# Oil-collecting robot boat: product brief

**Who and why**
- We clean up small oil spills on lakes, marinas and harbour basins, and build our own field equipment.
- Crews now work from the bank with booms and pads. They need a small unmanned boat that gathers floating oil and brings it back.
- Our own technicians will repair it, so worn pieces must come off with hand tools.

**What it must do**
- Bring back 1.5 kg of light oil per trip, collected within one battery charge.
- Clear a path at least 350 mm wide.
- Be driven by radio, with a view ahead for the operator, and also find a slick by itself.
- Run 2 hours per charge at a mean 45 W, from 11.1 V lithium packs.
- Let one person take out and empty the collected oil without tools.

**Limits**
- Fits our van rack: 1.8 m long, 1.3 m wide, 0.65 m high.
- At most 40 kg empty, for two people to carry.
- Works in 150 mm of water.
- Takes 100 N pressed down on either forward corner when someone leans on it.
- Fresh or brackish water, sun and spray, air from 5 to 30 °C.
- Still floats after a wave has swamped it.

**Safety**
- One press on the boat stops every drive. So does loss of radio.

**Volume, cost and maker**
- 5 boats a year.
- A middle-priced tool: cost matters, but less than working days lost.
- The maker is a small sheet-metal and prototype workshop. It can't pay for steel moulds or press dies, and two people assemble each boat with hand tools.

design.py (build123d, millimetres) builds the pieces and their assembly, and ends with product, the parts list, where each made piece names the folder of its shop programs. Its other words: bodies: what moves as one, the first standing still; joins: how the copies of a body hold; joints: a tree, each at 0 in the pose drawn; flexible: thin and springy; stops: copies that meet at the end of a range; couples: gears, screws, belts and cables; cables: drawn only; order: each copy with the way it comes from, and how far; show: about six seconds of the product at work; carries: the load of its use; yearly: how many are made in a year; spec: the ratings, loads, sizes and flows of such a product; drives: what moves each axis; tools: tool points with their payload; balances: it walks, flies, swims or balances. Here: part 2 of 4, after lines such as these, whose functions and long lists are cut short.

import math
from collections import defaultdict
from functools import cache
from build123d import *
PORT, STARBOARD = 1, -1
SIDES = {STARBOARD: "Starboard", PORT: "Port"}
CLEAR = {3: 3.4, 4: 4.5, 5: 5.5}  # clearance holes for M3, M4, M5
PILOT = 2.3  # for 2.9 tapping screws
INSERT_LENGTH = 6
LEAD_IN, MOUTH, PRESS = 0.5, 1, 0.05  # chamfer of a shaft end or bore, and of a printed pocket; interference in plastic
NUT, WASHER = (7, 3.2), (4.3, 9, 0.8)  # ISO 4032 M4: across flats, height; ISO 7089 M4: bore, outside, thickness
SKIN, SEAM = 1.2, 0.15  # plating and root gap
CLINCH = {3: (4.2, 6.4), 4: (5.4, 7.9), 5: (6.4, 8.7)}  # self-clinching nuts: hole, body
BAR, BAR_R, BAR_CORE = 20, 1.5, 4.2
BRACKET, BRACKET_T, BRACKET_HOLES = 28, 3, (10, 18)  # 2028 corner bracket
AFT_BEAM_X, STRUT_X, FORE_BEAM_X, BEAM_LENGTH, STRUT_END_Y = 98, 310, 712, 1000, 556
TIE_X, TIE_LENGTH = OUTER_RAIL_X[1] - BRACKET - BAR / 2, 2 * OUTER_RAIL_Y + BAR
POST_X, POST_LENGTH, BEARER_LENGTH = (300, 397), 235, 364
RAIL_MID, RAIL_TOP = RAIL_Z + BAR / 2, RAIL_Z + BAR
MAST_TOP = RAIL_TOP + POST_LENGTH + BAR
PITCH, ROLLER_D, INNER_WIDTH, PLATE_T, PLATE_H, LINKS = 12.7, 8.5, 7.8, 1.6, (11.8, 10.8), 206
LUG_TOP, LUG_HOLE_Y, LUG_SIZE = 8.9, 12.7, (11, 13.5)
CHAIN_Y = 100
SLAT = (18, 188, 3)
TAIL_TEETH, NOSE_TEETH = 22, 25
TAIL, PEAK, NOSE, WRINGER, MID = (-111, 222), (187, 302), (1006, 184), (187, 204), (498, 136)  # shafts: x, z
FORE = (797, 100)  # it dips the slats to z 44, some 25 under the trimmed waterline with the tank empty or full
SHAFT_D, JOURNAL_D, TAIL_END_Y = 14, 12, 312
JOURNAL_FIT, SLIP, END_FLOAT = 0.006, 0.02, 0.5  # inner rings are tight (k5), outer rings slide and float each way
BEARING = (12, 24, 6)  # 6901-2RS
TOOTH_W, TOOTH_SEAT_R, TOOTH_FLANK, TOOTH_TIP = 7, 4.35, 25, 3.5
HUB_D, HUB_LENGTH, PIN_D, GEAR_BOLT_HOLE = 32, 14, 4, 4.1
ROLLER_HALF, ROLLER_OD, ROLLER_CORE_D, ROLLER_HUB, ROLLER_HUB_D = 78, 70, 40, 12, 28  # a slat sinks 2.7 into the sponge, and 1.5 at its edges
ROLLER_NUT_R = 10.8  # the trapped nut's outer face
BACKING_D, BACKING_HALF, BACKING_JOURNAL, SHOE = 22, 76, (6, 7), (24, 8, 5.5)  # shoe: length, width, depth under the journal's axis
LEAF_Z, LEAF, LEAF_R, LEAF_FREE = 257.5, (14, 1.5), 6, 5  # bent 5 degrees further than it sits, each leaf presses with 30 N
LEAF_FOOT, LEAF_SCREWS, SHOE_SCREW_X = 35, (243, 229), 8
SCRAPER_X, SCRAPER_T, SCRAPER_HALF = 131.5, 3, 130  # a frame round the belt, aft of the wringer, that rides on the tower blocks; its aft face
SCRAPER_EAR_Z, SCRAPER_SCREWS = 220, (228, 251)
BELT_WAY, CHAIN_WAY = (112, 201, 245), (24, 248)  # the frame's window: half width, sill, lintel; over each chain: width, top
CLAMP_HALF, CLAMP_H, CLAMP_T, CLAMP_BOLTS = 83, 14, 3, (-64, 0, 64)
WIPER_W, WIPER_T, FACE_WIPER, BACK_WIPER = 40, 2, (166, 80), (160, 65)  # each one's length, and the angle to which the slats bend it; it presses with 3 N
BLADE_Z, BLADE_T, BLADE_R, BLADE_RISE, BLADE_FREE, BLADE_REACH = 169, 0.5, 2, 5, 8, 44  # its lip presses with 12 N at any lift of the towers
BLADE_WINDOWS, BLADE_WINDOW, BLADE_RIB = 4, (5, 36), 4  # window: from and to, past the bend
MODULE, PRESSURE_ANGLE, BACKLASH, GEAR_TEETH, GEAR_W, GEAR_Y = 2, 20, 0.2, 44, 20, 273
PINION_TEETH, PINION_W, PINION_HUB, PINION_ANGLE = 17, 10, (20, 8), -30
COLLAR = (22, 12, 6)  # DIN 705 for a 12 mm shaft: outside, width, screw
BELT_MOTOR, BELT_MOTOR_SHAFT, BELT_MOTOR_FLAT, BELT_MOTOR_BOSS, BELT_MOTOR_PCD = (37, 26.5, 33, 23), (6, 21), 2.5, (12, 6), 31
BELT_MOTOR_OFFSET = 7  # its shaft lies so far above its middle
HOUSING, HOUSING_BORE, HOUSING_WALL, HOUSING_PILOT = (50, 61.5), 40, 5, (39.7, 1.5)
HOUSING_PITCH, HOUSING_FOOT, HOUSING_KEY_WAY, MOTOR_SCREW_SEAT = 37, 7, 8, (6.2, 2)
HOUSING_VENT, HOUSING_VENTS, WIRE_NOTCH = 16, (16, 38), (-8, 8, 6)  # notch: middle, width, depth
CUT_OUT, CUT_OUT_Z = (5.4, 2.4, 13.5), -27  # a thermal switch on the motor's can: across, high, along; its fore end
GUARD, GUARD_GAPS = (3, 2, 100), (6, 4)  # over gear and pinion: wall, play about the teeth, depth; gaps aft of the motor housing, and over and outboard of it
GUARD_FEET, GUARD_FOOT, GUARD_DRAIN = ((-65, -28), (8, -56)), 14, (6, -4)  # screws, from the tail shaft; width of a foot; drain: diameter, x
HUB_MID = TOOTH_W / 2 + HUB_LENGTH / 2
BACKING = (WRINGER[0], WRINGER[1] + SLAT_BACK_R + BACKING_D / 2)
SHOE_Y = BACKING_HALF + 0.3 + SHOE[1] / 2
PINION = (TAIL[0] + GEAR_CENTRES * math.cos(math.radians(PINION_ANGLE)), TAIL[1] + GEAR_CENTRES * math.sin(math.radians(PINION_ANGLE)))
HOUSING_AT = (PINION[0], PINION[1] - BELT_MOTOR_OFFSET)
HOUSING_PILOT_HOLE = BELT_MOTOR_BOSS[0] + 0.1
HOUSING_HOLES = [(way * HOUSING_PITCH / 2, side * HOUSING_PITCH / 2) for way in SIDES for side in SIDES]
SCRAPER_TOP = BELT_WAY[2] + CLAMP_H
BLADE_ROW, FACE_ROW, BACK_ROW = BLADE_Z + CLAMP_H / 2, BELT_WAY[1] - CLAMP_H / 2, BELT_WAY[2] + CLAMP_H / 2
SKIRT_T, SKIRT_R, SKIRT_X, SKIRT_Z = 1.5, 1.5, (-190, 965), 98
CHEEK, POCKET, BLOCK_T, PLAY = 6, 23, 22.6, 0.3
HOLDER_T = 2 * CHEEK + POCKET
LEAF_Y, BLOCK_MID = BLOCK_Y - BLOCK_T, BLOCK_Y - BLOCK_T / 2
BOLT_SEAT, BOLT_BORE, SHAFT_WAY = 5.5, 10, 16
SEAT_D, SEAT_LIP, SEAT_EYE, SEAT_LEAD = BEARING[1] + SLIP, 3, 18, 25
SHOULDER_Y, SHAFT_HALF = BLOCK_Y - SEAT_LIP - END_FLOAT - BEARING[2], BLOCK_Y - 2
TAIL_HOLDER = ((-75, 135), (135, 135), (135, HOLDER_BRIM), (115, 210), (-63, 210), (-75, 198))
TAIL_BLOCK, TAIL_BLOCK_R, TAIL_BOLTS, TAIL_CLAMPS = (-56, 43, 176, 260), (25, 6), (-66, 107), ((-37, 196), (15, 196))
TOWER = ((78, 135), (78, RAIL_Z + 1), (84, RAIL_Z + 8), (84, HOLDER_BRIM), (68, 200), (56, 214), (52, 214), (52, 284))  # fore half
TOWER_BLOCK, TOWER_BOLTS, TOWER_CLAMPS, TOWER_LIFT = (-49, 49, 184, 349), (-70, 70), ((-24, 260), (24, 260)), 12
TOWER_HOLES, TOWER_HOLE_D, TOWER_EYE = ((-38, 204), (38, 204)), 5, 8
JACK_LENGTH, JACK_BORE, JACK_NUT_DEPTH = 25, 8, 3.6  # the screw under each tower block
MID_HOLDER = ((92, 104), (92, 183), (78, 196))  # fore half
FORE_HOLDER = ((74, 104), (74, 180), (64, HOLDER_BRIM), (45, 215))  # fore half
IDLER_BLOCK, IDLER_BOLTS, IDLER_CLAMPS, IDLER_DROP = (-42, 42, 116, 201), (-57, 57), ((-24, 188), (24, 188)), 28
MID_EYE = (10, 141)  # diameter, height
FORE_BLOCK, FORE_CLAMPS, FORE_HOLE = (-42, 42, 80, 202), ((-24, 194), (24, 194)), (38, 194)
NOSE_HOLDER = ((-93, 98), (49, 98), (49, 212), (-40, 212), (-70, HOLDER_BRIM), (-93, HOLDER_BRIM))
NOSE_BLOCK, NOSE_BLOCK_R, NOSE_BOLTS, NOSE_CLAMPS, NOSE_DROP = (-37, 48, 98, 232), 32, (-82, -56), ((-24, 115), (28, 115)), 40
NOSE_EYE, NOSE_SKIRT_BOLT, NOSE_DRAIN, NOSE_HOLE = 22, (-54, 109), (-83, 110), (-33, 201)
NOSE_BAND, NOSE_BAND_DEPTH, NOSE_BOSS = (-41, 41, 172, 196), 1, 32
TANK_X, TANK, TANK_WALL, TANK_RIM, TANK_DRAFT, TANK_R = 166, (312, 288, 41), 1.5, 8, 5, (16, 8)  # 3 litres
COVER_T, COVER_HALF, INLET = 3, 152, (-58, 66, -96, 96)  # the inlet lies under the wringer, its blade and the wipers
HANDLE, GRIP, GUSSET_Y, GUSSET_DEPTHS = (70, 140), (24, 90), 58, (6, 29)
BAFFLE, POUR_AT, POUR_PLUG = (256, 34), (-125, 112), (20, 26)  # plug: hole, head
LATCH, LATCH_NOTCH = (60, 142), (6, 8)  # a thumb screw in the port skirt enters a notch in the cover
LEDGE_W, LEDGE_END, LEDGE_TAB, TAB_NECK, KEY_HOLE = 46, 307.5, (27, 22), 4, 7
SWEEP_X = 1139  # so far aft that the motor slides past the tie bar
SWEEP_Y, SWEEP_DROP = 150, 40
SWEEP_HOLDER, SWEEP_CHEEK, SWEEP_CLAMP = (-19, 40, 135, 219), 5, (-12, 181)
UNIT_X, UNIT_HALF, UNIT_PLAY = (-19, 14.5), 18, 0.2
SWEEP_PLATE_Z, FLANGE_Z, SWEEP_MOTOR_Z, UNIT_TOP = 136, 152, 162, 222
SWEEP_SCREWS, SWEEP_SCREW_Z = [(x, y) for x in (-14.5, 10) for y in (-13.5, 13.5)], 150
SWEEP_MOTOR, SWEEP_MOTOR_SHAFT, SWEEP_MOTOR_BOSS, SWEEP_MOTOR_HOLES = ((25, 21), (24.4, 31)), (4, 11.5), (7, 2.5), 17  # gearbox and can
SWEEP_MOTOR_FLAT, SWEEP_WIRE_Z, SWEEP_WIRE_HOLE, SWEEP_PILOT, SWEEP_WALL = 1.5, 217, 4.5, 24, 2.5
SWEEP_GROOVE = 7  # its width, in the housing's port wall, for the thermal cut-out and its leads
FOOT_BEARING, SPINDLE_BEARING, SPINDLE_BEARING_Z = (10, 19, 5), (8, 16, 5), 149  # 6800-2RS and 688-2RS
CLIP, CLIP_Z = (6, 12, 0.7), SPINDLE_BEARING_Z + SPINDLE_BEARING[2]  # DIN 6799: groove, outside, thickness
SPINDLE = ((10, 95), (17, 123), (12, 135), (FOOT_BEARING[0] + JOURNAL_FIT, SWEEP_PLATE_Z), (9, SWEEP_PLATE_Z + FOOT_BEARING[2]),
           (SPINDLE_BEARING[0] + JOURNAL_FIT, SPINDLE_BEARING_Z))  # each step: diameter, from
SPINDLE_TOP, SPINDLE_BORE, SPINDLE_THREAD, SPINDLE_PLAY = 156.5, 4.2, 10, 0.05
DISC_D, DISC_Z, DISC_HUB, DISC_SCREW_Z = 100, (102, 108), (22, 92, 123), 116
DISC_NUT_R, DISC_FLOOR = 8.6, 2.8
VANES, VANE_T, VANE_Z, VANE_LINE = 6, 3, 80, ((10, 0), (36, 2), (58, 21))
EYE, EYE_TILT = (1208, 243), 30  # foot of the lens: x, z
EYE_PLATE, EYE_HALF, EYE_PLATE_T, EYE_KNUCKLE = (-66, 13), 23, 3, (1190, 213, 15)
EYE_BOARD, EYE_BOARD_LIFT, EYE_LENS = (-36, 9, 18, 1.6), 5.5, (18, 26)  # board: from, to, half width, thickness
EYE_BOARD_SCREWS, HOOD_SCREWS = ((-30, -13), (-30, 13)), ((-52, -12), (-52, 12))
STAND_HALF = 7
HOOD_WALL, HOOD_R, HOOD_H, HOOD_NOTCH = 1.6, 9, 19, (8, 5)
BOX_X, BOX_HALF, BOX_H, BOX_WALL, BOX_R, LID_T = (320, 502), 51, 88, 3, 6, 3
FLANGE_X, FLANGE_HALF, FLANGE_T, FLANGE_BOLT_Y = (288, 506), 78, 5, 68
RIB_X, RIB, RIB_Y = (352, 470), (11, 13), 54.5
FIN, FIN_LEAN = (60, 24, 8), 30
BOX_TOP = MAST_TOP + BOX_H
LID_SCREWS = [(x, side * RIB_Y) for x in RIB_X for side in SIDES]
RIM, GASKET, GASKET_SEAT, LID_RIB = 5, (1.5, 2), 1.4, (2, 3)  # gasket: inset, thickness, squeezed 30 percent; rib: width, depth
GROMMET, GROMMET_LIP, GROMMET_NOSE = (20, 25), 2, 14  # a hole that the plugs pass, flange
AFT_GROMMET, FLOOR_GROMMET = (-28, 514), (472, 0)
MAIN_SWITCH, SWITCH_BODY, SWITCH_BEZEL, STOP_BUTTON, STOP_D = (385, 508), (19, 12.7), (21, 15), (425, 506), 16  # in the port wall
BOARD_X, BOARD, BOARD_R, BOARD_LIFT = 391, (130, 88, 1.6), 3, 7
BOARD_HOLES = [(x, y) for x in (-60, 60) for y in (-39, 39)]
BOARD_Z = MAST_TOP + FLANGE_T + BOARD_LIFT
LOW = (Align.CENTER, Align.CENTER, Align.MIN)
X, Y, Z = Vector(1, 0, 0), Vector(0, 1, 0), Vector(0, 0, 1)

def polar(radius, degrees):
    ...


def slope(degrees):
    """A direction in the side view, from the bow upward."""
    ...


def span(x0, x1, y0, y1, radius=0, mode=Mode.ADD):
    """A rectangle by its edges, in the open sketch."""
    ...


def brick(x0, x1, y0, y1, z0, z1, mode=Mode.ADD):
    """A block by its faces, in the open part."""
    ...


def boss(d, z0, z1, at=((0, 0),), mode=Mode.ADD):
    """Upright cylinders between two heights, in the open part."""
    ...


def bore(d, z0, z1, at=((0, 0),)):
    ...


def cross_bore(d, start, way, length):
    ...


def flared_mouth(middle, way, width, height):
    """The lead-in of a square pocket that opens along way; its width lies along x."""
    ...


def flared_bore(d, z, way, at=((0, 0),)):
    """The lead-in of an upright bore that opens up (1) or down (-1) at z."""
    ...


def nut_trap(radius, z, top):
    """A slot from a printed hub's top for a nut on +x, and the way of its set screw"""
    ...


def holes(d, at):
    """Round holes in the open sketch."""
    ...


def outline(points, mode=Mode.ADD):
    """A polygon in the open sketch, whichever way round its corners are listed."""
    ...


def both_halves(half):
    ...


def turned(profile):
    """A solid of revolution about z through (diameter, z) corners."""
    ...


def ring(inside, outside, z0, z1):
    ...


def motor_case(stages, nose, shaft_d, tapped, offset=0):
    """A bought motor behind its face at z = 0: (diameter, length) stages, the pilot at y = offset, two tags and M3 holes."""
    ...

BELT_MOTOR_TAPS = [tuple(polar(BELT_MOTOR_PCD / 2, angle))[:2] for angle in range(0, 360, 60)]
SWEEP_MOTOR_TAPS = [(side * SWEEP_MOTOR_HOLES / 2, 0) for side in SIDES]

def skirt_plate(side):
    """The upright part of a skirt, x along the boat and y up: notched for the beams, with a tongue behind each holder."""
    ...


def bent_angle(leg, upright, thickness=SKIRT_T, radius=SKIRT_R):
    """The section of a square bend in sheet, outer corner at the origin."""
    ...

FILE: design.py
def skirt(side):
    """z points inboard. The tank slides in on the ledge from astern, up to the tab"""
    bend = SKIRT_R + SKIRT_T
    with BuildPart() as part:
        extrude(skirt_plate(side), amount=SKIRT_T)
        extrude(Plane((LEDGE_END, SKIRT_Z, 0), x_dir=Z, z_dir=-X) * bent_angle(LEDGE_W, bend), amount=LEDGE_END - SKIRT_X[0], dir=-X)
        tab = Plane((LEDGE_END + TAB_NECK + bend, SKIRT_Z, LEDGE_W), x_dir=-X, z_dir=-Z)
        extrude(tab * bent_angle(TAB_NECK + bend, SKIRT_T + LEDGE_TAB[1]), amount=LEDGE_TAB[0], dir=-Z)
        cross_bore(KEY_HOLE, (AFT_BEAM_X, SKIRT_Z, BAR / 2 + SKIRT_T), Y, SKIRT_T)  # under the beam's screw
    return part.part


def make_port_skirt():
    return skirt(PORT)


def make_starboard_skirt():
    return mirror(skirt(STARBOARD), Plane.YZ)


def tank_inset(z):
    """From the rim's edge in to the wall's outside."""
    return TANK_RIM + (TANK[2] - z) * math.tan(math.radians(TANK_DRAFT))


def tank_form(wall):
    """The tank's outside, or with wall the room inside it."""
    with BuildPart() as part:
        for z in (wall, TANK[2]):
            inset = tank_inset(z) + wall
            with BuildSketch(Plane.XY.offset(z)):
                RectangleRounded(TANK[0] - 2 * inset, TANK[1] - 2 * inset, TANK_R[0] + TANK_RIM - inset)
        loft(ruled=True)
        fillet(part.edges().group_by(Axis.Z)[0], TANK_R[1] - wall)
    return part.part


def make_oil_tank():
    with BuildPart() as part:
        add(tank_form(0))
        brick(-TANK[0] / 2, TANK[0] / 2, -TANK[1] / 2, TANK[1] / 2, TANK[2] - TANK_WALL, TANK[2])
        add(tank_form(TANK_WALL), mode=Mode.SUBTRACT)
    return part.part


def make_tank_cover():
    """Welded to the rim all round. Its edges run between the skirts and under the beams' screw heads, which hold the tank down"""
    aft = -TANK[0] / 2
    with BuildPart() as part:
        with BuildSketch():
            span(aft, -aft, -COVER_HALF, COVER_HALF, 6)
            span(aft - HANDLE[0], 0, -HANDLE[1] / 2, HANDLE[1] / 2, 8)
            span(*INLET, 8, Mode.SUBTRACT)
            with Locations((aft - HANDLE[0] / 2, 0)):
                RectangleRounded(*GRIP, 10, mode=Mode.SUBTRACT)
            with Locations((LATCH[0] - TANK_X, COVER_HALF - LATCH_NOTCH[1] / 2)):
                Rectangle(*LATCH_NOTCH, mode=Mode.SUBTRACT)
            holes(POUR_PLUG[0], [POUR_AT])
        extrude(amount=COVER_T)
    return part.part


def make_tank_baffle():
    """Hangs from the cover at each end of the inlet; the oil levels under it. Drawn flat, y up"""
    with BuildPart() as part:
        with BuildSketch():
            span(-BAFFLE[0] / 2, BAFFLE[0] / 2, TANK[2] - BAFFLE[1], TANK[2])
        extrude(amount=COVER_T)
    return part.part


def make_tank_gusset():
    """Braces the handle against the aft wall. Drawn flat, x forward of the rim's edge and y up"""
    top, tip, under_rim, heel = TANK[2], 10 - HANDLE[0], TANK[2] - TANK_WALL - SEAM, TANK[2] - GUSSET_DEPTHS[1]
    with BuildPart() as part:
        with BuildSketch():
            outline([(tip, top), (-SEAM, top), (-SEAM, under_rim), *[(tank_inset(z) - SEAM, z) for z in (under_rim, heel)], (tip, top - GUSSET_DEPTHS[0])])
        extrude(amount=COVER_T)
    return part.part


# ================================================================ holders and blocks: x from the shaft, y above the keel, z inboard from the outer face
def holder(corners, block, bolts, floor, roof, entry=max):
    """Two cheeks about a pocket for the bearing block, counterbored for the rail bolts. The block enters at the top (max) or the bottom (min)."""
    with BuildPart() as part:
        with BuildSketch():
            outline(corners)
        extrude(amount=HOLDER_T)
        brick(block[0] - PLAY, block[1] + PLAY + (block is NOSE_BLOCK), floor, roof, CHEEK, CHEEK + POCKET, Mode.SUBTRACT)
        flared_mouth(((block[0] + block[1]) / 2, entry(z for _, z in corners), HOLDER_T / 2), Y * entry(SIDES), block[1] - block[0] + 2 * PLAY, POCKET)
        bore(CLEAR[5], 0, HOLDER_T, [(x, RAIL_MID) for x in bolts])
        bore(BOLT_BORE, 0, HOLDER_T - BOLT_SEAT, [(x, RAIL_MID) for x in bolts])
    return part.part


def upright_slots(width, at, travel):
    """Slots that run from each point by travel, up or down."""
    with BuildSketch() as sketch:
        with Locations(*[(x, y + travel / 2) for x, y in at]):
            SlotCenterToCenter(abs(travel), width, rotation=90)
    return sketch.sketch


def shaft_way(z, travel):
    """The slot in the inner cheek by which a shaft comes in."""
    return upright_slots(SHAFT_WAY, [(0, z)], travel).moved(Pos(Z=HOLDER_T - CHEEK))


def make_port_tail_holder():
    with BuildPart() as part:
        add(holder(TAIL_HOLDER, TAIL_BLOCK, TAIL_BOLTS, TAIL_BLOCK[2], TAIL_BLOCK[3]))
        bore(CLEAR[4], 0, CHEEK, TAIL_CLAMPS)
    return part.part


HOUSING_SCREWS = [(HOUSING_AT[0] + x, HOUSING_AT[1] + z) for x, z in HOUSING_HOLES]
GUARD_SCREWS = [(TAIL[0] + x, TAIL[1] + z) for x, z in GUARD_FEET]


def make_starboard_tail_holder():
    """It also carries the gear guard, and the motor housing on a pilot that sets the gears' mesh."""
    with BuildPart() as part:
        add(make_port_tail_holder().mirror(Plane.YZ))
        boss(HOUSING_PILOT[0], 0, -HOUSING_PILOT[1], [(TAIL[0] - HOUSING_AT[0], HOUSING_AT[1])])
        bore(5, 0, INSERT_LENGTH + 3, [(TAIL[0] - x, z) for x, z in [*HOUSING_SCREWS, *GUARD_SCREWS]])
    return part.part


def make_tower():
    """A jack screw stands in a nut in its floor, and lifts the block 0.7 a turn."""
    floor, head_room = Vector(0, TOWER_BLOCK[2], CHEEK + BLOCK_T / 2), JACK_LENGTH - TOWER_LIFT
    with BuildPart() as part:
        add(holder(both_halves(TOWER), TOWER_BLOCK, TOWER_BOLTS, TOWER_BLOCK[2], TOWER_BLOCK[3]))
        brick(-TOWER[0][0], TOWER[0][0], TOWER[-2][1], TOWER[-1][1], CHEEK, CHEEK + POCKET, Mode.SUBTRACT)
        extrude(shaft_way(WRINGER[1], PEAK[1] - WRINGER[1]), amount=CHEEK, mode=Mode.SUBTRACT)
        extrude(upright_slots(CLEAR[4], TOWER_CLAMPS, TOWER_LIFT), amount=CHEEK, mode=Mode.SUBTRACT)
        bore(TOWER_EYE, 0, CHEEK, [(0, WRINGER[1])])
        bore(TOWER_HOLE_D, 0, CHEEK, TOWER_HOLES)
        with BuildSketch(Plane(floor, x_dir=X, z_dir=-Y)):
            RegularPolygon(NUT[0] / 2 + 0.1, 6, major_radius=False)
        extrude(amount=JACK_NUT_DEPTH, mode=Mode.SUBTRACT)
        with Locations(Plane(floor, x_dir=X, z_dir=-Y)):
            add(turned([(0, 0), (CLEAR[4], 0), (CLEAR[4], head_room - JACK_BORE / 4), (JACK_BORE, head_room), (JACK_BORE, floor.Y), (0, floor.Y)]), mode=Mode.SUBTRACT)
    return part.part


def idler_holder(half, block, clamps):
    """The block goes in from below. With two more links in the chains it is let down its slots."""
    with BuildPart() as part:
        add(holder(both_halves(half), block, IDLER_BOLTS, 0, block[3], min))
        extrude(shaft_way(MID[1], -MID[1] / 2), amount=CHEEK, mode=Mode.SUBTRACT)
        extrude(upright_slots(CLEAR[4], clamps, -IDLER_DROP), amount=CHEEK, mode=Mode.SUBTRACT)
    return part.part


def make_mid_holder():
    with BuildPart() as part:
        add(idler_holder(MID_HOLDER, IDLER_BLOCK, IDLER_CLAMPS))
        bore(MID_EYE[0], 0, CHEEK, [(0, MID_EYE[1])])
    return part.part


def make_fore_holder():
    """The chains pull its block up against the pocket's roof."""
    with BuildPart() as part:
        add(idler_holder(FORE_HOLDER, FORE_BLOCK, FORE_CLAMPS))
        bore(CLEAR[4], 0, HOLDER_T, [*FORE_CLAMPS, FORE_HOLE])
    return part.part


def make_port_nose_holder():
    """Open at the front: two bolts draw its cheeks onto the block."""
    with BuildPart() as part:
        add(holder(NOSE_HOLDER, NOSE_BLOCK, NOSE_BOLTS, 0, NOSE_BLOCK[3]))
        extrude(shaft_way(NOSE[1] - NOSE_DROP, 2 * NOSE_DROP), amount=CHEEK, mode=Mode.SUBTRACT)
        with BuildSketch():
            span(*NOSE_BAND)
            holes(NOSE_BOSS, [(0, NOSE[1])])
        extrude(amount=NOSE_BAND_DEPTH, taper=45, mode=Mode.SUBTRACT)
        bore(NOSE_EYE, 0, CHEEK, [(0, NOSE[1])])
        bore(CLEAR[5], 0, CHEEK, [NOSE_HOLE])
        bore(CLEAR[5], 0, HOLDER_T, [*NOSE_CLAMPS, NOSE_SKIRT_BOLT, NOSE_DRAIN])
    return part.part


def make_starboard_nose_holder():
    return mirror(make_port_nose_holder(), Plane.YZ)


SEAT_TOP = SEAT_LIP + BEARING[2] + 2 * END_FLOAT + 1


def bearing_block(size, radii, seats, inserts):
    """size: aft, fore, bottom, top; radii: its aft and fore top corners. Each bearing slides in from the inner face, and a lip ends its float."""
    with BuildPart() as part:
        with BuildSketch() as sketch:
            span(*size)
            for x, radius in zip(size, radii):
                fillet(sketch.vertices().sort_by_distance((x, size[3]))[0], radius)
        extrude(amount=BLOCK_T)
        with Locations(*[(0, z) for z in seats]):
            add(turned([(0, 0), (SEAT_EYE, 0), (SEAT_EYE, SEAT_LIP), (SEAT_D, SEAT_LIP), (SEAT_D, SEAT_TOP), (SEAT_LEAD, SEAT_TOP + LEAD_IN), (SEAT_LEAD, BLOCK_T), (0, BLOCK_T)]), mode=Mode.SUBTRACT)
        if inserts:
            bore(5, 0, INSERT_LENGTH + 3, inserts)
    return part.part


def make_port_tail_block():
    return bearing_block(TAIL_BLOCK, TAIL_BLOCK_R, [TAIL[1]], TAIL_CLAMPS)


def make_starboard_tail_block():
    return mirror(make_port_tail_block(), Plane.YZ)


def make_port_tower_block():
    """It is raised to take up the chains' stretch, and carries the backing roller's leaf and the scraper frame with it."""
    pad = SCRAPER_X + SCRAPER_T - PEAK[0]
    with BuildPart() as part:
        add(bearing_block(TOWER_BLOCK, [TOWER_BLOCK[1] - 1] * 2, [WRINGER[1], PEAK[1]], TOWER_CLAMPS))
        bore(5, BLOCK_T, BLOCK_T - INSERT_LENGTH - 3, [(0, z) for z in LEAF_SCREWS])
        brick(pad, TOWER_BLOCK[0], SCRAPER_EAR_Z, SCRAPER_TOP, 0, BLOCK_T)
        for z in SCRAPER_SCREWS:
            cross_bore(5, (pad, z, BLOCK_T / 2), X, INSERT_LENGTH + 3)
    return part.part


def make_starboard_tower_block():
    return mirror(make_port_tower_block(), Plane.YZ)


def make_idler_block():
    return bearing_block(IDLER_BLOCK, (3, 3), [MID[1]], IDLER_CLAMPS)


def make_fore_block():
    return bearing_block(FORE_BLOCK, (3, 3), [FORE[1]], FORE_CLAMPS)


def make_port_nose_block():
    """Its slots let the nose down, which flattens the slats' entry into the water."""
    with BuildPart() as part:
        add(bearing_block(NOSE_BLOCK, (3, NOSE_BLOCK_R), [NOSE[1]], ()))
        extrude(upright_slots(CLEAR[5], NOSE_CLAMPS, NOSE_DROP), amount=BLOCK_T, mode=Mode.SUBTRACT)
    return part.part


def make_starboard_nose_block():
    return mirror(make_port_nose_block(), Plane.YZ)


def make_motor_housing():
    """x forward, y up, z outboard from the tail holder. The motor hangs behind its end wall, and sheds its heat into it; the vents face down and aft"""
    half, length = HOUSING[0] / 2, HOUSING[1]
    notch_y, notch_width, notch_depth = WIRE_NOTCH
    with BuildPart() as part:
        Box(2 * half, 2 * half, length, align=LOW)
        bore(HOUSING_BORE, 0, length - HOUSING_WALL)
        flared_bore(HOUSING_BORE, 0, -1)
        bore(HOUSING_PILOT_HOLE, 0, length, [(0, BELT_MOTOR_OFFSET)])
        bore(CLEAR[3], 0, length, BELT_MOTOR_TAPS)
        bore(MOTOR_SCREW_SEAT[0], length - MOTOR_SCREW_SEAT[1], length, BELT_MOTOR_TAPS)
        bore(CLEAR[4], 0, HOUSING_FOOT, HOUSING_HOLES)
        bore(HOUSING_KEY_WAY, HOUSING_FOOT, length, HOUSING_HOLES)
        brick(0, half, notch_y - notch_width / 2, notch_y + notch_width / 2, 0, notch_depth, Mode.SUBTRACT)
        for way in (-X, -Y):
            for z in HOUSING_VENTS:
                cross_bore(HOUSING_VENT, (0, 0, z), way, half)
    return part.part


def make_gear_guard():
    """x forward and y up from the tail shaft, z outboard from the tail holder. Its wall follows both wheels into their nip, and keeps off the motor housing"""
    (wall, play, depth), (aft_gap, gap), (rear, low), half = GUARD, GUARD_GAPS, GUARD_FEET, GUARD_FOOT / 2
    gear_d, pinion_d, pinion = MODULE * (GEAR_TEETH + 2) + 2 * play, PINION_D + 2 * play, [(PINION[0] - TAIL[0], PINION[1] - TAIL[1])]
    aft, top, end = HOUSING_AT[0] - TAIL[0] - HOUSING[0] / 2 - aft_gap, HOUSING_AT[1] - TAIL[1] + HOUSING[0] / 2 + gap, HOUSING[1] + gap
    with BuildPart() as part:
        with BuildSketch():
            Circle(gear_d / 2 + wall)
            span(rear[0] - half, 0, rear[1] - half, rear[1] + half)
            span(low[0] - half, low[0] + half, low[1] - half, 0)
        extrude(amount=depth)
        brick(aft, gear_d, -gear_d, top, 0, end, Mode.SUBTRACT)
        boss(pinion_d + 2 * wall, end, depth, pinion)
        bore(gear_d, 0, depth - wall)
        bore(pinion_d, 0, depth - wall, pinion)
        bore(SHAFT_WAY, 0, depth)
        bore(BOLT_BORE, 0, wall, [(x, z - TAIL[1]) for x, z in TAIL_CLAMPS])  # over the block's screw heads
        bore(CLEAR[4], 0, HOUSING_FOOT, GUARD_FEET)
        bore(HOUSING_KEY_WAY, HOUSING_FOOT, depth, GUARD_FEET)
        cross_bore(GUARD_DRAIN[0], (GUARD_DRAIN[1], 0, depth / 2), -Y, gear_d)
    return part.part


def make_cut_out(can_d):
    """In the motor's frame. It is drawn with its bed of heat-conducting glue"""
    across_can, high, along = CUT_OUT
    with BuildPart() as part:
        brick(-across_can / 2, across_can / 2, 0, can_d / 2 + high, CUT_OUT_Z, CUT_OUT_Z - along)
        bore(can_d, CUT_OUT_Z, CUT_OUT_Z - along)
    return part.part


def make_conveyor_motor():
    return motor_case([BELT_MOTOR[:2], BELT_MOTOR[2:]], BELT_MOTOR_BOSS, BELT_MOTOR_SHAFT[0], BELT_MOTOR_TAPS, BELT_MOTOR_OFFSET)


# ================================================================ shafts and wheels, along z
def shaft_profile(end, stock=0):
    """Journals at both ends, with stock on them before grinding; the one toward +z runs on to end."""
    d, tip, lead = JOURNAL_D + JOURNAL_FIT + stock, JOURNAL_D - 2 * LEAD_IN, LEAD_IN + stock / 2
    half = [(tip, -SHAFT_HALF), (d, lead - SHAFT_HALF), (d, -SHOULDER_Y), (SHAFT_D - 0.6, -SHOULDER_Y), (SHAFT_D, 0.3 - SHOULDER_Y)]
    return [*half, *[(across_d, -z) for across_d, z in half[:1:-1]], (d, end - lead), (tip, end)]


def make_idler_shaft():
    return turned([(0, -SHAFT_HALF), *shaft_profile(SHAFT_HALF), (0, SHAFT_HALF)])


GEAR_PIN = GEAR_W + HUB_LENGTH / 2
TAIL_HOLES = ((PIN_D + SLIP, -CHAIN_Y - HUB_MID), (PIN_D + SLIP, CHAIN_Y + HUB_MID), (GEAR_BOLT_HOLE, GEAR_Y - GEAR_PIN))  # diameter, z


def make_tail_shaft():
    """Its cross holes lie in one plane, which keeps the sprockets in phase. The pins slide through it, and are tight in the hubs."""
    with BuildPart() as part:
        add(turned([(0, -SHAFT_HALF), *shaft_profile(TAIL_END_Y), (0, TAIL_END_Y)]))
        add(ring(JOURNAL_D - SLIP, SHAFT_D, SHAFT_HALF, TAIL_END_Y), mode=Mode.SUBTRACT)
        for d, z in TAIL_HOLES:
            cross_bore(d, (-SHAFT_D, 0, z), X, 2 * SHAFT_D)
    return part.part


def pitch_radius(teeth):
    return PITCH / 2 / math.sin(math.pi / teeth)


WHEEL_D = round(2 * pitch_radius(TAIL_TEETH) - ROLLER_D, 1) - 0.1


def hub_profile(rim_d, z0, z1, bore_d, bevel=(LEAD_IN, LEAD_IN)):
    """A disc from z0 to z1 with a hub above it; bevel: the rim's chamfer, radial and axial."""
    top, (dr, dz) = z1 + HUB_LENGTH, bevel
    outside = [(rim_d - 2 * dr, z0), (rim_d, z0 + dz), (rim_d, z1 - dz), (rim_d - 2 * dr, z1), (HUB_D, z1), (HUB_D, top - LEAD_IN), (HUB_D - 2 * LEAD_IN, top)]
    return outside + [(bore_d + 2 * LEAD_IN, top), (bore_d, top - LEAD_IN), (bore_d, z0 + LEAD_IN), (bore_d + 2 * LEAD_IN, z0)]


WHEEL_PROFILE = hub_profile(WHEEL_D, -TOOTH_W / 2, TOOTH_W / 2, SHAFT_D)
GEAR_PROFILE = hub_profile(MODULE * (GEAR_TEETH + 2), 0, GEAR_W, JOURNAL_D)


def make_chain_wheel():
    """The chain's rollers run on its rim, between the inner plates."""
    with BuildPart() as part:
        add(turned(WHEEL_PROFILE))
        cross_bore(4, (0, 0, HUB_MID), X, HUB_D)
    return part.part


def sprocket_profile(teeth):
    return hub_profile(round(2 * (pitch_radius(teeth) + TOOTH_TIP)), -TOOTH_W / 2, TOOTH_W / 2, SHAFT_D, (4, 1))


def tooth_gap(teeth, inset=0):
    """The gap on +x, inset from its flanks: mouth, seat's end, root, seat's other end, mouth."""
    centre = Vector(pitch_radius(teeth), 0)
    seat = centre + polar(TOOTH_SEAT_R - inset, 90 + TOOTH_FLANK)
    mouth = seat + polar(TOOTH_TIP + 3, TOOTH_FLANK)
    return [mouth, seat, centre - X * (TOOTH_SEAT_R - inset), Vector(seat.X, -seat.Y), Vector(mouth.X, -mouth.Y)]


def sprocket(teeth):
    gap = tooth_gap(teeth)
    with BuildSketch() as cutter:
        with BuildLine():
            ThreePointArc(*gap[1:4])
            Polyline(gap[3], gap[4], gap[0], gap[1])
        make_face()
    with BuildPart() as part:
        add(turned(sprocket_profile(teeth)))
        with BuildSketch():
            with PolarLocations(0, teeth):
                add(cutter.sketch)
        extrude(amount=TOOTH_W, both=True, mode=Mode.SUBTRACT)
    return part.part


def make_tail_sprocket():
    with BuildPart() as part:
        add(sprocket(TAIL_TEETH))
        cross_bore(PIN_D - PRESS, (-HUB_D, 0, HUB_MID), X, 2 * HUB_D)
    return part.part


def make_nose_sprocket():
    with BuildPart() as part:
        add(sprocket(NOSE_TEETH))
        cross_bore(4, (0, 0, HUB_MID), X, HUB_D)
    return part.part


def involute_teeth(teeth):
    """A spur wheel's outline with a tooth on +x, reaching a little past the tip circle."""
    pitch, angle = MODULE * teeth / 2, math.radians(PRESSURE_ANGLE)
    base, root, tip = pitch * math.cos(angle), pitch - 1.25 * MODULE, pitch + MODULE + 0.1
    roll = lambda a: math.tan(a) - a
    half = lambda r: math.degrees((math.pi / 2 - BACKLASH / MODULE) / teeth + roll(angle) - roll(math.acos(min(base / r, 1))))
    start = max(base, root + 0.3 * MODULE)
    radii = [start + (tip - start) * k / 4 for k in range(5)]
    foot = half(start) + math.degrees(0.2 * MODULE / root)
    with BuildSketch() as sketch:
        with BuildLine():
            for k in range(teeth):
                turn = 360 * k / teeth
                for side in SIDES:
                    Line(polar(root, turn + side * foot), polar(start, turn + side * half(start)))
                    Spline(*[polar(r, turn + side * half(r)) for r in radii])
                Line(polar(tip, turn - half(tip)), polar(tip, turn + half(tip)))
                Line(polar(root, turn + foot), polar(root, turn + 360 / teeth - foot))
        make_face()
    return sketch.sketch


def make_drive_gear():
    with BuildPart() as part:
        add(turned(GEAR_PROFILE))
        extrude(involute_teeth(GEAR_TEETH), amount=GEAR_W + HUB_LENGTH, dir=Z, mode=Mode.INTERSECT)
        cross_bore(GEAR_BOLT_HOLE, (-HUB_D, 0, GEAR_PIN), X, 2 * HUB_D)
    return part.part


PINION_D, PINION_LENGTH, PINION_SCREW = MODULE * (PINION_TEETH + 2), PINION_W + PINION_HUB[1], PINION_W + PINION_HUB[1] / 2
PINION_PROFILE = [(PINION_D, 0), (PINION_D, PINION_W), (PINION_HUB[0], PINION_W), (PINION_HUB[0], PINION_LENGTH - LEAD_IN), (PINION_HUB[0] - 2 * LEAD_IN, PINION_LENGTH)]


def flatted_bore(d, flat, play):
    with BuildSketch() as sketch:
        Circle(d / 2 + play)
        span(flat + play, d, -d, d, mode=Mode.SUBTRACT)
    return sketch.sketch


PINION_BORE = (BELT_MOTOR_SHAFT[0], BELT_MOTOR_FLAT, SLIP)


def make_pinion():
    """Of metal, for the load on the motor's flat"""
    with BuildPart() as part:
        add(turned([(0, 0), *PINION_PROFILE, (0, PINION_LENGTH)]))
        extrude(involute_teeth(PINION_TEETH), amount=PINION_LENGTH, dir=Z, mode=Mode.INTERSECT)
        extrude(flatted_bore(*PINION_BORE), amount=PINION_LENGTH, mode=Mode.SUBTRACT)
        cross_bore(4, (0, 0, PINION_SCREW), X, PINION_HUB[0])
    return part.part


def make_collar():
    with BuildPart() as part:
        add(ring(JOURNAL_D, COLLAR[0], 0, COLLAR[1]))
        cross_bore(COLLAR[2], (0, 0, COLLAR[1] / 2), X, COLLAR[0])
    return part.part


ROLLER_SCREW = ROLLER_HALF + ROLLER_HUB / 2


def make_wringer_core():
    with BuildPart() as part:
        boss(ROLLER_CORE_D, -ROLLER_HALF, ROLLER_HALF)
        chamfer(part.edges().sort_by(Axis.Z)[-1], MOUTH)
        boss(ROLLER_HUB_D, ROLLER_HALF, ROLLER_HALF + ROLLER_HUB)
        bore(SHAFT_D + 0.2, -ROLLER_HALF, ROLLER_HALF + ROLLER_HUB)
        flared_bore(SHAFT_D + 0.2, -ROLLER_HALF, -1)
        nut_trap(ROLLER_NUT_R, ROLLER_SCREW, ROLLER_HALF + ROLLER_HUB)
    return part.part


def make_wringer_sleeve():
    """Soft closed-cell nitrile sponge with a smooth skin. The leaves' 60 N bed a slat in it from edge to edge"""
    return ring(ROLLER_CORE_D, ROLLER_OD, -ROLLER_HALF, ROLLER_HALF)


BACKING_END = BACKING_HALF + BACKING_JOURNAL[1]
BACKING_PROFILE = [(BACKING_JOURNAL[0] - 2 * LEAD_IN, BACKING_END), (BACKING_JOURNAL[0], BACKING_END - LEAD_IN), (BACKING_JOURNAL[0], BACKING_HALF),
                   (BACKING_D - 2 * LEAD_IN, BACKING_HALF), (BACKING_D, BACKING_HALF - LEAD_IN)]


def make_backing_roller():
    """Rolls on the slats' backs between the lugs, and presses them into the wringer's sleeve"""
    return turned([(0, BACKING_END), *BACKING_PROFILE, *[(d, -z) for d, z in reversed(BACKING_PROFILE)], (0, -BACKING_END)])


SHOE_SCREWS = [(LEAF_Y - SHOE_Y, side * SHOE_SCREW_X) for side in SIDES]


def make_roller_shoe():
    """The backing roller's bearing; z along the roller, y up from its axis"""
    top, half, d = LEAF_Z - BACKING[1], SHOE[1] / 2, BACKING_JOURNAL[0] + 0.25
    with BuildPart() as part:
        with BuildSketch():
            span(-SHOE[0] / 2, SHOE[0] / 2, -SHOE[2], top, 1)
            Circle(d / 2, mode=Mode.SUBTRACT)
        extrude(amount=half, both=True)
        for side in SIDES:
            flared_bore(d, side * half, side)
            cross_bore(PILOT, (side * SHOE_SCREW_X, top, 0), -Y, top + 3)
    return part.part


def leaf_tip():
    with BuildSketch() as sketch:
        with Locations((LEAF_Y - SHOE_Y, 0)):
            RectangleRounded(SHOE[1], SHOE[0], 2)
    return sketch.sketch


def make_roller_spring():
    """x inboard from the tower block, z up from the arm's underside"""
    width, thickness = LEAF
    corner = Plane((0, 0, thickness), x_dir=X, z_dir=Y)
    with BuildPart() as part:
        extrude(corner * bent_angle(LEAF_Y - SHOE_Y, LEAF_FOOT + thickness, thickness, LEAF_R), amount=width / 2, both=True)
        extrude(leaf_tip(), amount=thickness)
        bore(CLEAR[3], 0, thickness, SHOE_SCREWS)
        for z in LEAF_SCREWS:
            cross_bore(CLEAR[4], (0, 0, z - LEAF_Z), X, thickness)
    return part.part

def make_scraper_frame():
    """Drawn flat, x to port and y up. The belt runs through its window"""
    half, sill, lintel = BELT_WAY
    ear = BLOCK_MID + 8
    with BuildPart() as part:
        with BuildSketch() as sketch:
            outline(both_halves([(CLAMP_HALF, BLADE_Z), (SCRAPER_HALF, sill - CLAMP_H), (SCRAPER_HALF, SCRAPER_EAR_Z), (ear, SCRAPER_EAR_Z), (ear, SCRAPER_TOP)]))
            span(-half, half, sill, lintel, mode=Mode.SUBTRACT)
            for side in SIDES:
                span(side * half, side * (half - CHAIN_WAY[0]), sill, CHAIN_WAY[1], mode=Mode.SUBTRACT)
            fillet(sketch.vertices(), 1)
            holes(CLEAR[4], [(side * BLOCK_MID, z) for side in SIDES for z in SCRAPER_SCREWS])
            holes(CLINCH[4][0], [(y, z) for y in CLAMP_BOLTS for z in (BLADE_ROW, FACE_ROW, BACK_ROW)])
        extrude(amount=SCRAPER_T)
    return part.part


def clamped_foot(half, fore=CLAMP_H / 2):
    """What lies under a clamp, x from the screws toward the free edge."""
    with BuildSketch() as sketch:
        span(-CLAMP_H / 2, fore, -half, half)
        holes(CLEAR[4], [(0, y) for y in CLAMP_BOLTS])
    return sketch.sketch


def bent_foot(half, thickness, radius, angle):
    """A clamped foot that bends up from the clamp's edge."""
    with BuildPart() as part:
        extrude(clamped_foot(half), amount=thickness)
        revolve(part.faces().sort_by(Axis.X)[-1], Axis((CLAMP_H / 2, 0, thickness + radius), -Y), angle)
    return part.part


def wiper(length, angle):
    """A flat nitrile strip, drawn as the slats bend it. One sweeps their faces between the nuts; the other, opposite it, their backs between the lugs.
    Both flick over the edges, and the oil drops through the gaps into the tank"""
    return bent_foot(length / 2, WIPER_T, (WIPER_W - CLAMP_H) / math.radians(angle) - WIPER_T / 2, angle)


def blade_web():
    """What rises from the bend to the roller: a lip on ribs, between which the oil falls into the tank."""
    pitch = (2 * ROLLER_HALF - BLADE_RIB) / BLADE_WINDOWS
    with BuildSketch() as sketch:
        span(0, BLADE_REACH, -ROLLER_HALF, ROLLER_HALF)
        with Locations((sum(BLADE_WINDOW) / 2, 0)), GridLocations(0, pitch, 1, BLADE_WINDOWS):
            RectangleRounded(BLADE_WINDOW[1] - BLADE_WINDOW[0], pitch - BLADE_RIB, 4, mode=Mode.SUBTRACT)
    return sketch.sketch


BLADE_BEND = 90 + BLADE_RISE


def make_doctor_blade():
    """Bent round the frame's lower edge, it trails on the wringer's underside, and wipes off what the sleeve has taken from the slats"""
    centre = Vector(CLAMP_H / 2, 0, BLADE_T + BLADE_R)
    web = Plane(centre + slope(BLADE_BEND - 90) * centre.Z, x_dir=slope(BLADE_BEND), z_dir=slope(BLADE_BEND + 90))
    with BuildPart() as part:
        add(bent_foot(ROLLER_HALF, BLADE_T, BLADE_R, BLADE_BEND))
        extrude(web * blade_web(), amount=BLADE_T)
    return part.part


def make_blade_clamp():
    """One each for the blade and the two wipers."""
    with BuildPart() as part:
        extrude(clamped_foot(CLAMP_HALF), amount=CLAMP_T)
    return part.part


# ================================================================ chain and slats
def chain_runs(sag_radius):
    """The pitch line as (links, point at a link) runs. A negative radius bends it backward: the sagging top run, and the wringer."""
    small, large = pitch_radius(TAIL_TEETH), pitch_radius(NOSE_TEETH)
    peak, reach = Vector(PEAK), Vector(NOSE) - Vector(PEAK)
    along = ((sag_radius + small) ** 2 - (sag_radius + large) ** 2 + reach.length ** 2) / (2 * reach.length)
    sag = peak + reach.normalized() * along + Z.cross(reach).normalized() * math.sqrt((sag_radius + small) ** 2 - along ** 2)
    wheels = [(Vector(WRINGER), -small), (Vector(TAIL), small), (peak, small), (sag, -sag_radius), (Vector(NOSE), large), (Vector(FORE), small), (Vector(MID), small)]
    pairs = list(zip(wheels, wheels[1:] + wheels[:1]))
    leaves = [math.degrees(math.atan2((b - a).Y, (b - a).X) + math.acos(max(-1, min(1, (ra - rb) / (b - a).length)))) for (a, ra), (b, rb) in pairs]
    runs = []
    for ((a, ra), (b, rb)), meets, leave in zip(pairs, leaves[-1:] + leaves, leaves):
        step = math.degrees(2 * math.asin(PITCH / 2 / ra))
        runs.append((math.copysign(1, ra) * (meets - leave) % 360 / abs(step), lambda n, a=a, ra=ra, meets=meets, step=step: a + polar(ra, meets - n * step)))
        start, end = a + polar(ra, leave), b + polar(rb, leave)
        if (end - start).length > 0.01:
            runs.append(((end - start).length / PITCH, lambda n, start=start, end=end: start + (end - start).normalized() * (n * PITCH)))
    return runs


def chain_pins():
    """Every pin of the loop, from the link on the wringer's crest; the top run sags until the links close it."""
    slack, taut = 2000, 50000
    while taut - slack > 0.1:
        radius = (slack + taut) / 2
        slack, taut = (radius, taut) if sum(links for links, _ in chain_runs(radius)) > LINKS else (slack, radius)
    runs = chain_runs(slack)
    start = runs[0][1](0) - Vector(WRINGER)
    pins, laid = {}, 0.5 - TAIL_TEETH * math.atan2(start.X, start.Y) / math.tau
    for links, point in runs:
        pins |= {n % LINKS: point(n - laid) for n in range(math.ceil(laid), math.ceil(laid + links))}
        laid += links
    return [Vector(pins[n].X, 0, pins[n].Y) for n in range(LINKS)]


PINS = chain_pins()
LINK_PLACES = [Location(Plane((a + b) / 2, x_dir=b - a, z_dir=(b - a).cross(Y))) for a, b in zip(PINS, PINS[1:] + PINS[:1])]


def chain(side):
    """A closed loop whose outer links have a lug toward the slats."""
    inside, outside = INNER_WIDTH / 2, INNER_WIDTH / 2 + PLATE_T
    with BuildPart() as inner:
        with BuildSketch(Plane.XZ.offset(inside), Plane.XZ.offset(-outside)):
            SlotCenterToCenter(PITCH, PLATE_H[0])
        extrude(amount=PLATE_T)
        with BuildSketch(Plane.XZ):
            with GridLocations(PITCH, 0, 2, 1):
                Circle(ROLLER_D / 2)
        extrude(amount=inside, both=True)
    with BuildPart() as outer:
        with BuildSketch(Plane.XZ.offset(outside), Plane.XZ.offset(-outside - PLATE_T)):
            SlotCenterToCenter(PITCH, PLATE_H[1])
        extrude(amount=PLATE_T)
        brick(-LUG_SIZE[0] / 2, LUG_SIZE[0] / 2, -side * outside, -side * (outside + PLATE_T), 0, LUG_TOP)
        brick(-LUG_SIZE[0] / 2, LUG_SIZE[0] / 2, -side * outside, -side * (outside + LUG_SIZE[1]), LUG_TOP - PLATE_T, LUG_TOP)
        bore(CLEAR[4], LUG_TOP - PLATE_T, LUG_TOP, [(0, -side * LUG_HOLE_Y)])
    first, *rest = [solid.moved(place) for k, place in enumerate(LINK_PLACES) for solid in (inner if k % 2 else outer).solids()]
    return first.fuse(*rest)


SLAT_SCREWS = [(0, side * (CHAIN_Y - LUG_HOLE_Y)) for side in SIDES]


def make_slat():
    with BuildPart() as part:
        with BuildSketch():
            Rectangle(*SLAT[:2])
            holes(CLEAR[4], SLAT_SCREWS)
        extrude(amount=SLAT[2])
    return part.part


# ================================================================ gathering units: x forward of the wheel's axis, z above the keel
TIE_OFFSET = TIE_X - SWEEP_X
SWEEP_HALF = UNIT_HALF + UNIT_PLAY + SWEEP_CHEEK
SLOT_PLAY = (CLEAR[4] - 4) / 2


def make_sweep_holder():
    """Slides onto the tie bar. The unit runs between its cheeks, and two screws clamp it in slots whose ends stop it."""
    aft, fore, low, high = SWEEP_HOLDER
    tunnel, inside = Vector(TIE_OFFSET, 0, RAIL_TOP + BAR / 2 - PLAY / 2), SWEEP_HALF - SWEEP_CHEEK
    with BuildPart() as part:
        with BuildSketch(Plane.XY.offset(low)):
            span(aft, fore, -SWEEP_HALF, SWEEP_HALF, 2)
            span(aft, TIE_OFFSET - BAR / 2 - PLAY, -inside, inside, mode=Mode.SUBTRACT)
        extrude(amount=high - low)
        brick(TIE_OFFSET - BAR / 2 + SWEEP_CHEEK, fore - SWEEP_CHEEK, -inside, inside, low, RAIL_TOP - SWEEP_CHEEK, Mode.SUBTRACT)
        with Locations(tunnel):
            Box(BAR + 2 * PLAY, 2 * SWEEP_HALF, BAR + PLAY, mode=Mode.SUBTRACT)
        for side in SIDES:
            flared_mouth(tunnel + Y * (side * SWEEP_HALF), side * Y, BAR + 2 * PLAY, BAR + PLAY)
        slot = upright_slots(CLEAR[4], [(SWEEP_CLAMP[0], SWEEP_CLAMP[1] - SLOT_PLAY)], 2 * SLOT_PLAY - SWEEP_DROP)
        extrude(Plane.XZ * slot, amount=SWEEP_HALF, both=True, mode=Mode.SUBTRACT)
        bore(CLEAR[5], RAIL_TOP, high, [(TIE_OFFSET, 0)])
        bore(BOLT_BORE, RAIL_TOP + BAR + BRACKET_T, high, [(TIE_OFFSET, 0)])
    return part.part


def unit_outline(z):
    with BuildSketch(Plane.XY.offset(z)) as sketch:
        span(*UNIT_X, -UNIT_HALF, UNIT_HALF, 2)
    return sketch.sketch


SWEEP_SEATS = ((FOOT_BEARING[1] + SLIP, SWEEP_PLATE_Z, FOOT_BEARING[2] + PLAY, -1), (SPINDLE_BEARING[1] + SLIP, CLIP_Z, SPINDLE_BEARING[2], 1))  # diameter, mouth, depth, way


def make_sweep_plate():
    """Two bearings take the wheel's side loads off the motor; the spindle hangs on the upper one."""
    with BuildPart() as part:
        extrude(unit_outline(SWEEP_PLATE_Z), amount=FLANGE_Z - SWEEP_PLATE_Z)
        boss(SWEEP_PILOT, FLANGE_Z, CLIP_Z)
        bore(SPINDLE_BEARING[1] - 2, SWEEP_PLATE_Z, CLIP_Z)
        for d, z, depth, way in SWEEP_SEATS:
            bore(d, z, z - way * depth)
            flared_bore(d, z, way)
        bore(6.2, SWEEP_PLATE_Z, SWEEP_SCREW_Z, SWEEP_SCREWS)
        bore(CLEAR[3], SWEEP_SCREW_Z, FLANGE_Z, SWEEP_SCREWS)
    return part.part


def make_sweep_flange():
    """The motor is screwed to it, and comes off with it"""
    with BuildPart() as part:
        extrude(unit_outline(FLANGE_Z), amount=SWEEP_MOTOR_Z - FLANGE_Z)
        bore(SWEEP_PILOT + UNIT_PLAY, FLANGE_Z, SWEEP_MOTOR_Z - SWEEP_WALL)
        flared_bore(SWEEP_PILOT + UNIT_PLAY, FLANGE_Z, -1)
        bore(SWEEP_MOTOR_BOSS[0] + UNIT_PLAY, FLANGE_Z, SWEEP_MOTOR_Z)
        bore(CLEAR[3], FLANGE_Z, SWEEP_MOTOR_Z, [*SWEEP_MOTOR_TAPS, *SWEEP_SCREWS])
    return part.part


def make_sweep_housing():
    """Caps the motor against splash; its leads are potted in the hole aft."""
    d = SWEEP_MOTOR[0][0] + 2 * PLAY
    with BuildPart() as part:
        extrude(unit_outline(SWEEP_MOTOR_Z), amount=UNIT_TOP - SWEEP_MOTOR_Z)
        chamfer(part.edges().group_by(Axis.Z)[-1], MOUTH)
        bore(d, SWEEP_MOTOR_Z, UNIT_TOP - SWEEP_WALL)
        flared_bore(d, SWEEP_MOTOR_Z, -1)
        brick(-SWEEP_GROOVE / 2, SWEEP_GROOVE / 2, 0, UNIT_HALF - SWEEP_WALL, SWEEP_MOTOR_Z, UNIT_TOP - SWEEP_WALL, Mode.SUBTRACT)
        cross_bore(SWEEP_WIRE_HOLE, (0, 0, SWEEP_WIRE_Z), -X, -UNIT_X[0])
        bore(PILOT, SWEEP_MOTOR_Z, SWEEP_MOTOR_Z + 10, SWEEP_SCREWS)
        for side in SIDES:
            cross_bore(5, (SWEEP_CLAMP[0], side * UNIT_HALF, SWEEP_CLAMP[1]), -side * Y, INSERT_LENGTH + 1.5)
    return part.part


def make_sweep_motor():
    return motor_case(SWEEP_MOTOR, SWEEP_MOTOR_BOSS, SWEEP_MOTOR_SHAFT[0], SWEEP_MOTOR_TAPS)


SPINDLE_FOOT = SPINDLE[0][1]
SPINDLE_STEPS = [(d, z) for (d, low), (_, high) in zip(SPINDLE, [*SPINDLE[1:], (0, SPINDLE_TOP)]) for z in (low, high)]
SPINDLE_PROFILE = [(SPINDLE[0][0] - 2 * LEAD_IN, SPINDLE_FOOT), (SPINDLE[0][0], SPINDLE_FOOT + LEAD_IN), *SPINDLE_STEPS[1:-1],
                   (SPINDLE[-1][0], SPINDLE_TOP - 0.3), (SPINDLE[-1][0] - 0.6, SPINDLE_TOP)]
CLIP_GROOVE = (CLIP_Z, CLIP_Z + CLIP[2] + 0.05)
SPINDLE_DRIVE = (SWEEP_MOTOR_SHAFT[0], SWEEP_MOTOR_FLAT, SPINDLE_PLAY)


def make_spindle():
    """The motor's flat floats in its top; the wheel is screwed to its foot."""
    with BuildPart() as part:
        add(turned([(0, SPINDLE_FOOT), *SPINDLE_PROFILE, (0, SPINDLE_TOP)]))
        add(ring(CLIP[0], CLIP[1], *CLIP_GROOVE), mode=Mode.SUBTRACT)
        bore(5, SPINDLE_FOOT, SPINDLE_FOOT + SPINDLE_THREAD)
        add(turned([(0, SPINDLE_FOOT), (SPINDLE_BORE, SPINDLE_FOOT), (SPINDLE_BORE, SPINDLE_BEARING_Z), (0, SPINDLE_BEARING_Z + 0.3 * SPINDLE_BORE)]), mode=Mode.SUBTRACT)
        extrude(flatted_bore(*SPINDLE_DRIVE).moved(Pos(Z=SPINDLE_BEARING_Z)), amount=SPINDLE_TOP - SPINDLE_BEARING_Z, mode=Mode.SUBTRACT)
    return part.part


def make_starboard_gathering_wheel():
    """Cupped vanes under a disc. Fully let down they reach z 40, some 20 under the trimmed waterline."""
    with BuildPart() as part:
        boss(DISC_D, *DISC_Z)
        fillet(part.edges().sort_by(Axis.Z)[-1], 2)
        boss(*DISC_HUB)
        with BuildSketch(Plane.XY.offset(VANE_Z)):
            with PolarLocations(0, VANES):
                SlotArc(Edge.make_three_point_arc(*VANE_LINE), VANE_T)
        extrude(amount=DISC_Z[0] + 1 - VANE_Z)
        bore(SPINDLE[0][0] + 0.2, DISC_HUB[1] + DISC_FLOOR, DISC_HUB[2])
        flared_bore(SPINDLE[0][0] + 0.2, DISC_HUB[2], 1)
        bore(CLEAR[5], DISC_HUB[1], DISC_HUB[2])
        nut_trap(DISC_NUT_R, DISC_SCREW_Z, DISC_HUB[2])
    return part.part


def make_port_gathering_wheel():
    return mirror(make_starboard_gathering_wheel(), Plane.XZ)


# ================================================================ bow camera: its plate lies on z = 0 of EYE_PLANE, the lens looks along -z
EYE_PLANE = Plane((EYE[0], 0, EYE[1]), x_dir=slope(EYE_TILT), z_dir=slope(EYE_TILT + 90))
EYE_BOLT = Vector(TIE_X + BAR / 2, 0, RAIL_TOP + BAR / 2)


def make_camera_stand():
    """A saddle on the tie bar, with a knuckle under the tilted plate."""
    top, fore = RAIL_TOP + BAR, TIE_X + BAR / 2
    under = [EYE_PLANE.from_local_coords((x, 0, 1)) for x in (-20, -56)]
    with BuildPart() as part:
        with BuildSketch(EYE_PLANE):
            span(*EYE_PLATE, -EYE_HALF, EYE_HALF, HOOD_R)
        extrude(amount=EYE_PLATE_T)
        with BuildSketch(Plane.XZ):
            with Locations(EYE_KNUCKLE[:2]):
                Circle(EYE_KNUCKLE[2])
            outline([(TIE_X - BAR / 2 + 4, top), (fore, top), (fore, RAIL_TOP + 2), (fore + 10, RAIL_TOP + 2), EYE_KNUCKLE[:2], *[(p.X, p.Z) for p in under]])
        extrude(amount=STAND_HALF, both=True)
        with BuildSketch(EYE_PLANE.offset(EYE_PLATE_T)):
            with Locations(*EYE_BOARD_SCREWS):
                Circle(3.5)
        extrude(amount=EYE_BOARD_LIFT)
        with BuildSketch(EYE_PLANE):
            Circle(EYE_LENS[0] / 2 + PLAY)
            with Locations(*EYE_BOARD_SCREWS):
                Circle(PILOT / 2)
            with Locations(*HOOD_SCREWS):
                Circle(CLEAR[3] / 2)
        extrude(amount=EYE_PLATE_T + EYE_BOARD_LIFT, mode=Mode.SUBTRACT)
        cross_bore(CLEAR[5], EYE_BOLT, X, BRACKET_T)
        cross_bore(BOLT_BORE, EYE_BOLT + X * BRACKET_T, X, 2 * EYE_KNUCKLE[2])
    return part.part


def make_vision_module():
    """The board's underside at z = 0."""
    aft, fore, half, thickness = EYE_BOARD
    tip = -EYE_PLATE_T - EYE_BOARD_LIFT - EYE_LENS[1]
    with BuildPart() as part:
        with BuildSketch():
            span(aft, fore + 1.5, -half, half, 7)
            holes(3.2, EYE_BOARD_SCREWS)
        extrude(amount=thickness)
        brick(-22, -8, -7, 7, thickness, thickness + 1.5)
        boss(EYE_LENS[0], 0, tip + 5)
        boss(EYE_LENS[0] + 0.4, tip + 5, tip)
        bore(EYE_LENS[0] - 6, tip, tip + 1.5)
    return part.part


def make_camera_hood():
    """Its rim at z = 0; the leads leave by a notch at the low end."""
    with BuildPart() as part:
        for wall, mode in ((0, Mode.ADD), (HOOD_WALL, Mode.SUBTRACT)):
            with BuildPart(mode=mode) as form:
                with BuildSketch():
                    span(EYE_PLATE[0] + wall, EYE_PLATE[1] - wall, wall - EYE_HALF, EYE_HALF - wall, HOOD_R - wall)
                extrude(amount=HOOD_H - wall)
                fillet(form.edges().group_by(Axis.Z)[-1], HOOD_R - wall - 1)
        boss(7, 0, HOOD_H - 1, HOOD_SCREWS)
        bore(PILOT, 0, 10, HOOD_SCREWS)
        brick(EYE_PLATE[0], EYE_PLATE[0] + 2 * HOOD_WALL, -HOOD_NOTCH[0] / 2, HOOD_NOTCH[0] / 2, 0, HOOD_NOTCH[1], Mode.SUBTRACT)
    return part.part


# ================================================================ control box, drawn where it stands
def box_outline():
    with BuildSketch() as sketch:
        span(*BOX_X, -BOX_HALF, BOX_HALF, BOX_R)
        with Locations(*LID_SCREWS):
            RectangleRounded(*RIB, 2)
    return sketch.sketch


def box_inside(inset, z=0):
    with BuildSketch(Plane.XY.offset(z)) as sketch:
        span(BOX_X[0] + inset, BOX_X[1] - inset, inset - BOX_HALF, BOX_HALF - inset, max(BOX_R - inset, 0.5))
    return sketch.sketch


BOARD_POSTS = [(BOARD_X + x, y) for x, y in BOARD_HOLES]
FLANGE_BOLTS = [(x, side * FLANGE_BOLT_Y) for x in POST_X for side in SIDES]


def make_control_box():
    """Its rim is corbelled inward, and rebated for the gasket."""
    floor, corbel = MAST_TOP + FLANGE_T, BOX_TOP - RIM
    fin = Plane((BOX_X[0] - 1, FIN[1] / 2 - BOX_HALF, floor - 2), x_dir=slope(90 + FIN_LEAN), z_dir=slope(180 + FIN_LEAN))
    with BuildPart() as part:
        with BuildSketch(Plane.XY.offset(MAST_TOP)):
            span(*FLANGE_X, -FLANGE_HALF, FLANGE_HALF, 4)
        extrude(amount=FLANGE_T)
        extrude(box_outline().moved(Pos(Z=floor)), amount=BOX_H - FLANGE_T)
        with BuildSketch(fin.offset(FIN[2] / 2)):  # rest for the starboard leads, with eyes for cable ties
            span(0, FIN[0], -FIN[1] / 2, FIN[1] / 2)
            holes(6, [(FIN[0] * k / 4, 0) for k in (2, 3)])
        extrude(amount=-FIN[2])
        extrude(box_inside(BOX_WALL, floor), amount=corbel - floor, mode=Mode.SUBTRACT)
        loft([box_inside(BOX_WALL, corbel), box_inside(RIM, corbel + RIM - BOX_WALL)], ruled=True, mode=Mode.SUBTRACT)
        extrude(box_inside(RIM, corbel), amount=RIM, mode=Mode.SUBTRACT)
        extrude(box_inside(GASKET[0], BOX_TOP), amount=-GASKET_SEAT, mode=Mode.SUBTRACT)
        boss(9, floor, BOARD_Z, BOARD_POSTS)
        bore(4, BOARD_Z, floor - 1, BOARD_POSTS)
        bore(4, BOX_TOP, BOX_TOP - INSERT_LENGTH - 2, LID_SCREWS)
        bore(CLEAR[5], MAST_TOP, floor, FLANGE_BOLTS)
        bore(GROMMET[0], MAST_TOP, floor, [FLOOR_GROMMET])
        bore(GROMMET[1], MAST_TOP + BOX_WALL, floor, [FLOOR_GROMMET])
        cross_bore(GROMMET[0], (BOX_X[0], *AFT_GROMMET), X, BOX_WALL)
        cross_bore(STOP_D + 0.2, (STOP_BUTTON[0], BOX_HALF, STOP_BUTTON[1]), -Y, BOX_WALL)
        with Locations((MAIN_SWITCH[0], BOX_HALF, MAIN_SWITCH[1])):
            Box(SWITCH_BODY[0] - PRESS, 2 * BOX_WALL, SWITCH_BODY[1], mode=Mode.SUBTRACT)
    return part.part


def make_lid_gasket():
    with BuildPart() as part:
        with BuildSketch():
            add(box_inside(GASKET[0] + PLAY))
            add(box_inside(RIM), mode=Mode.SUBTRACT)
        extrude(amount=GASKET[1])
    return part.part
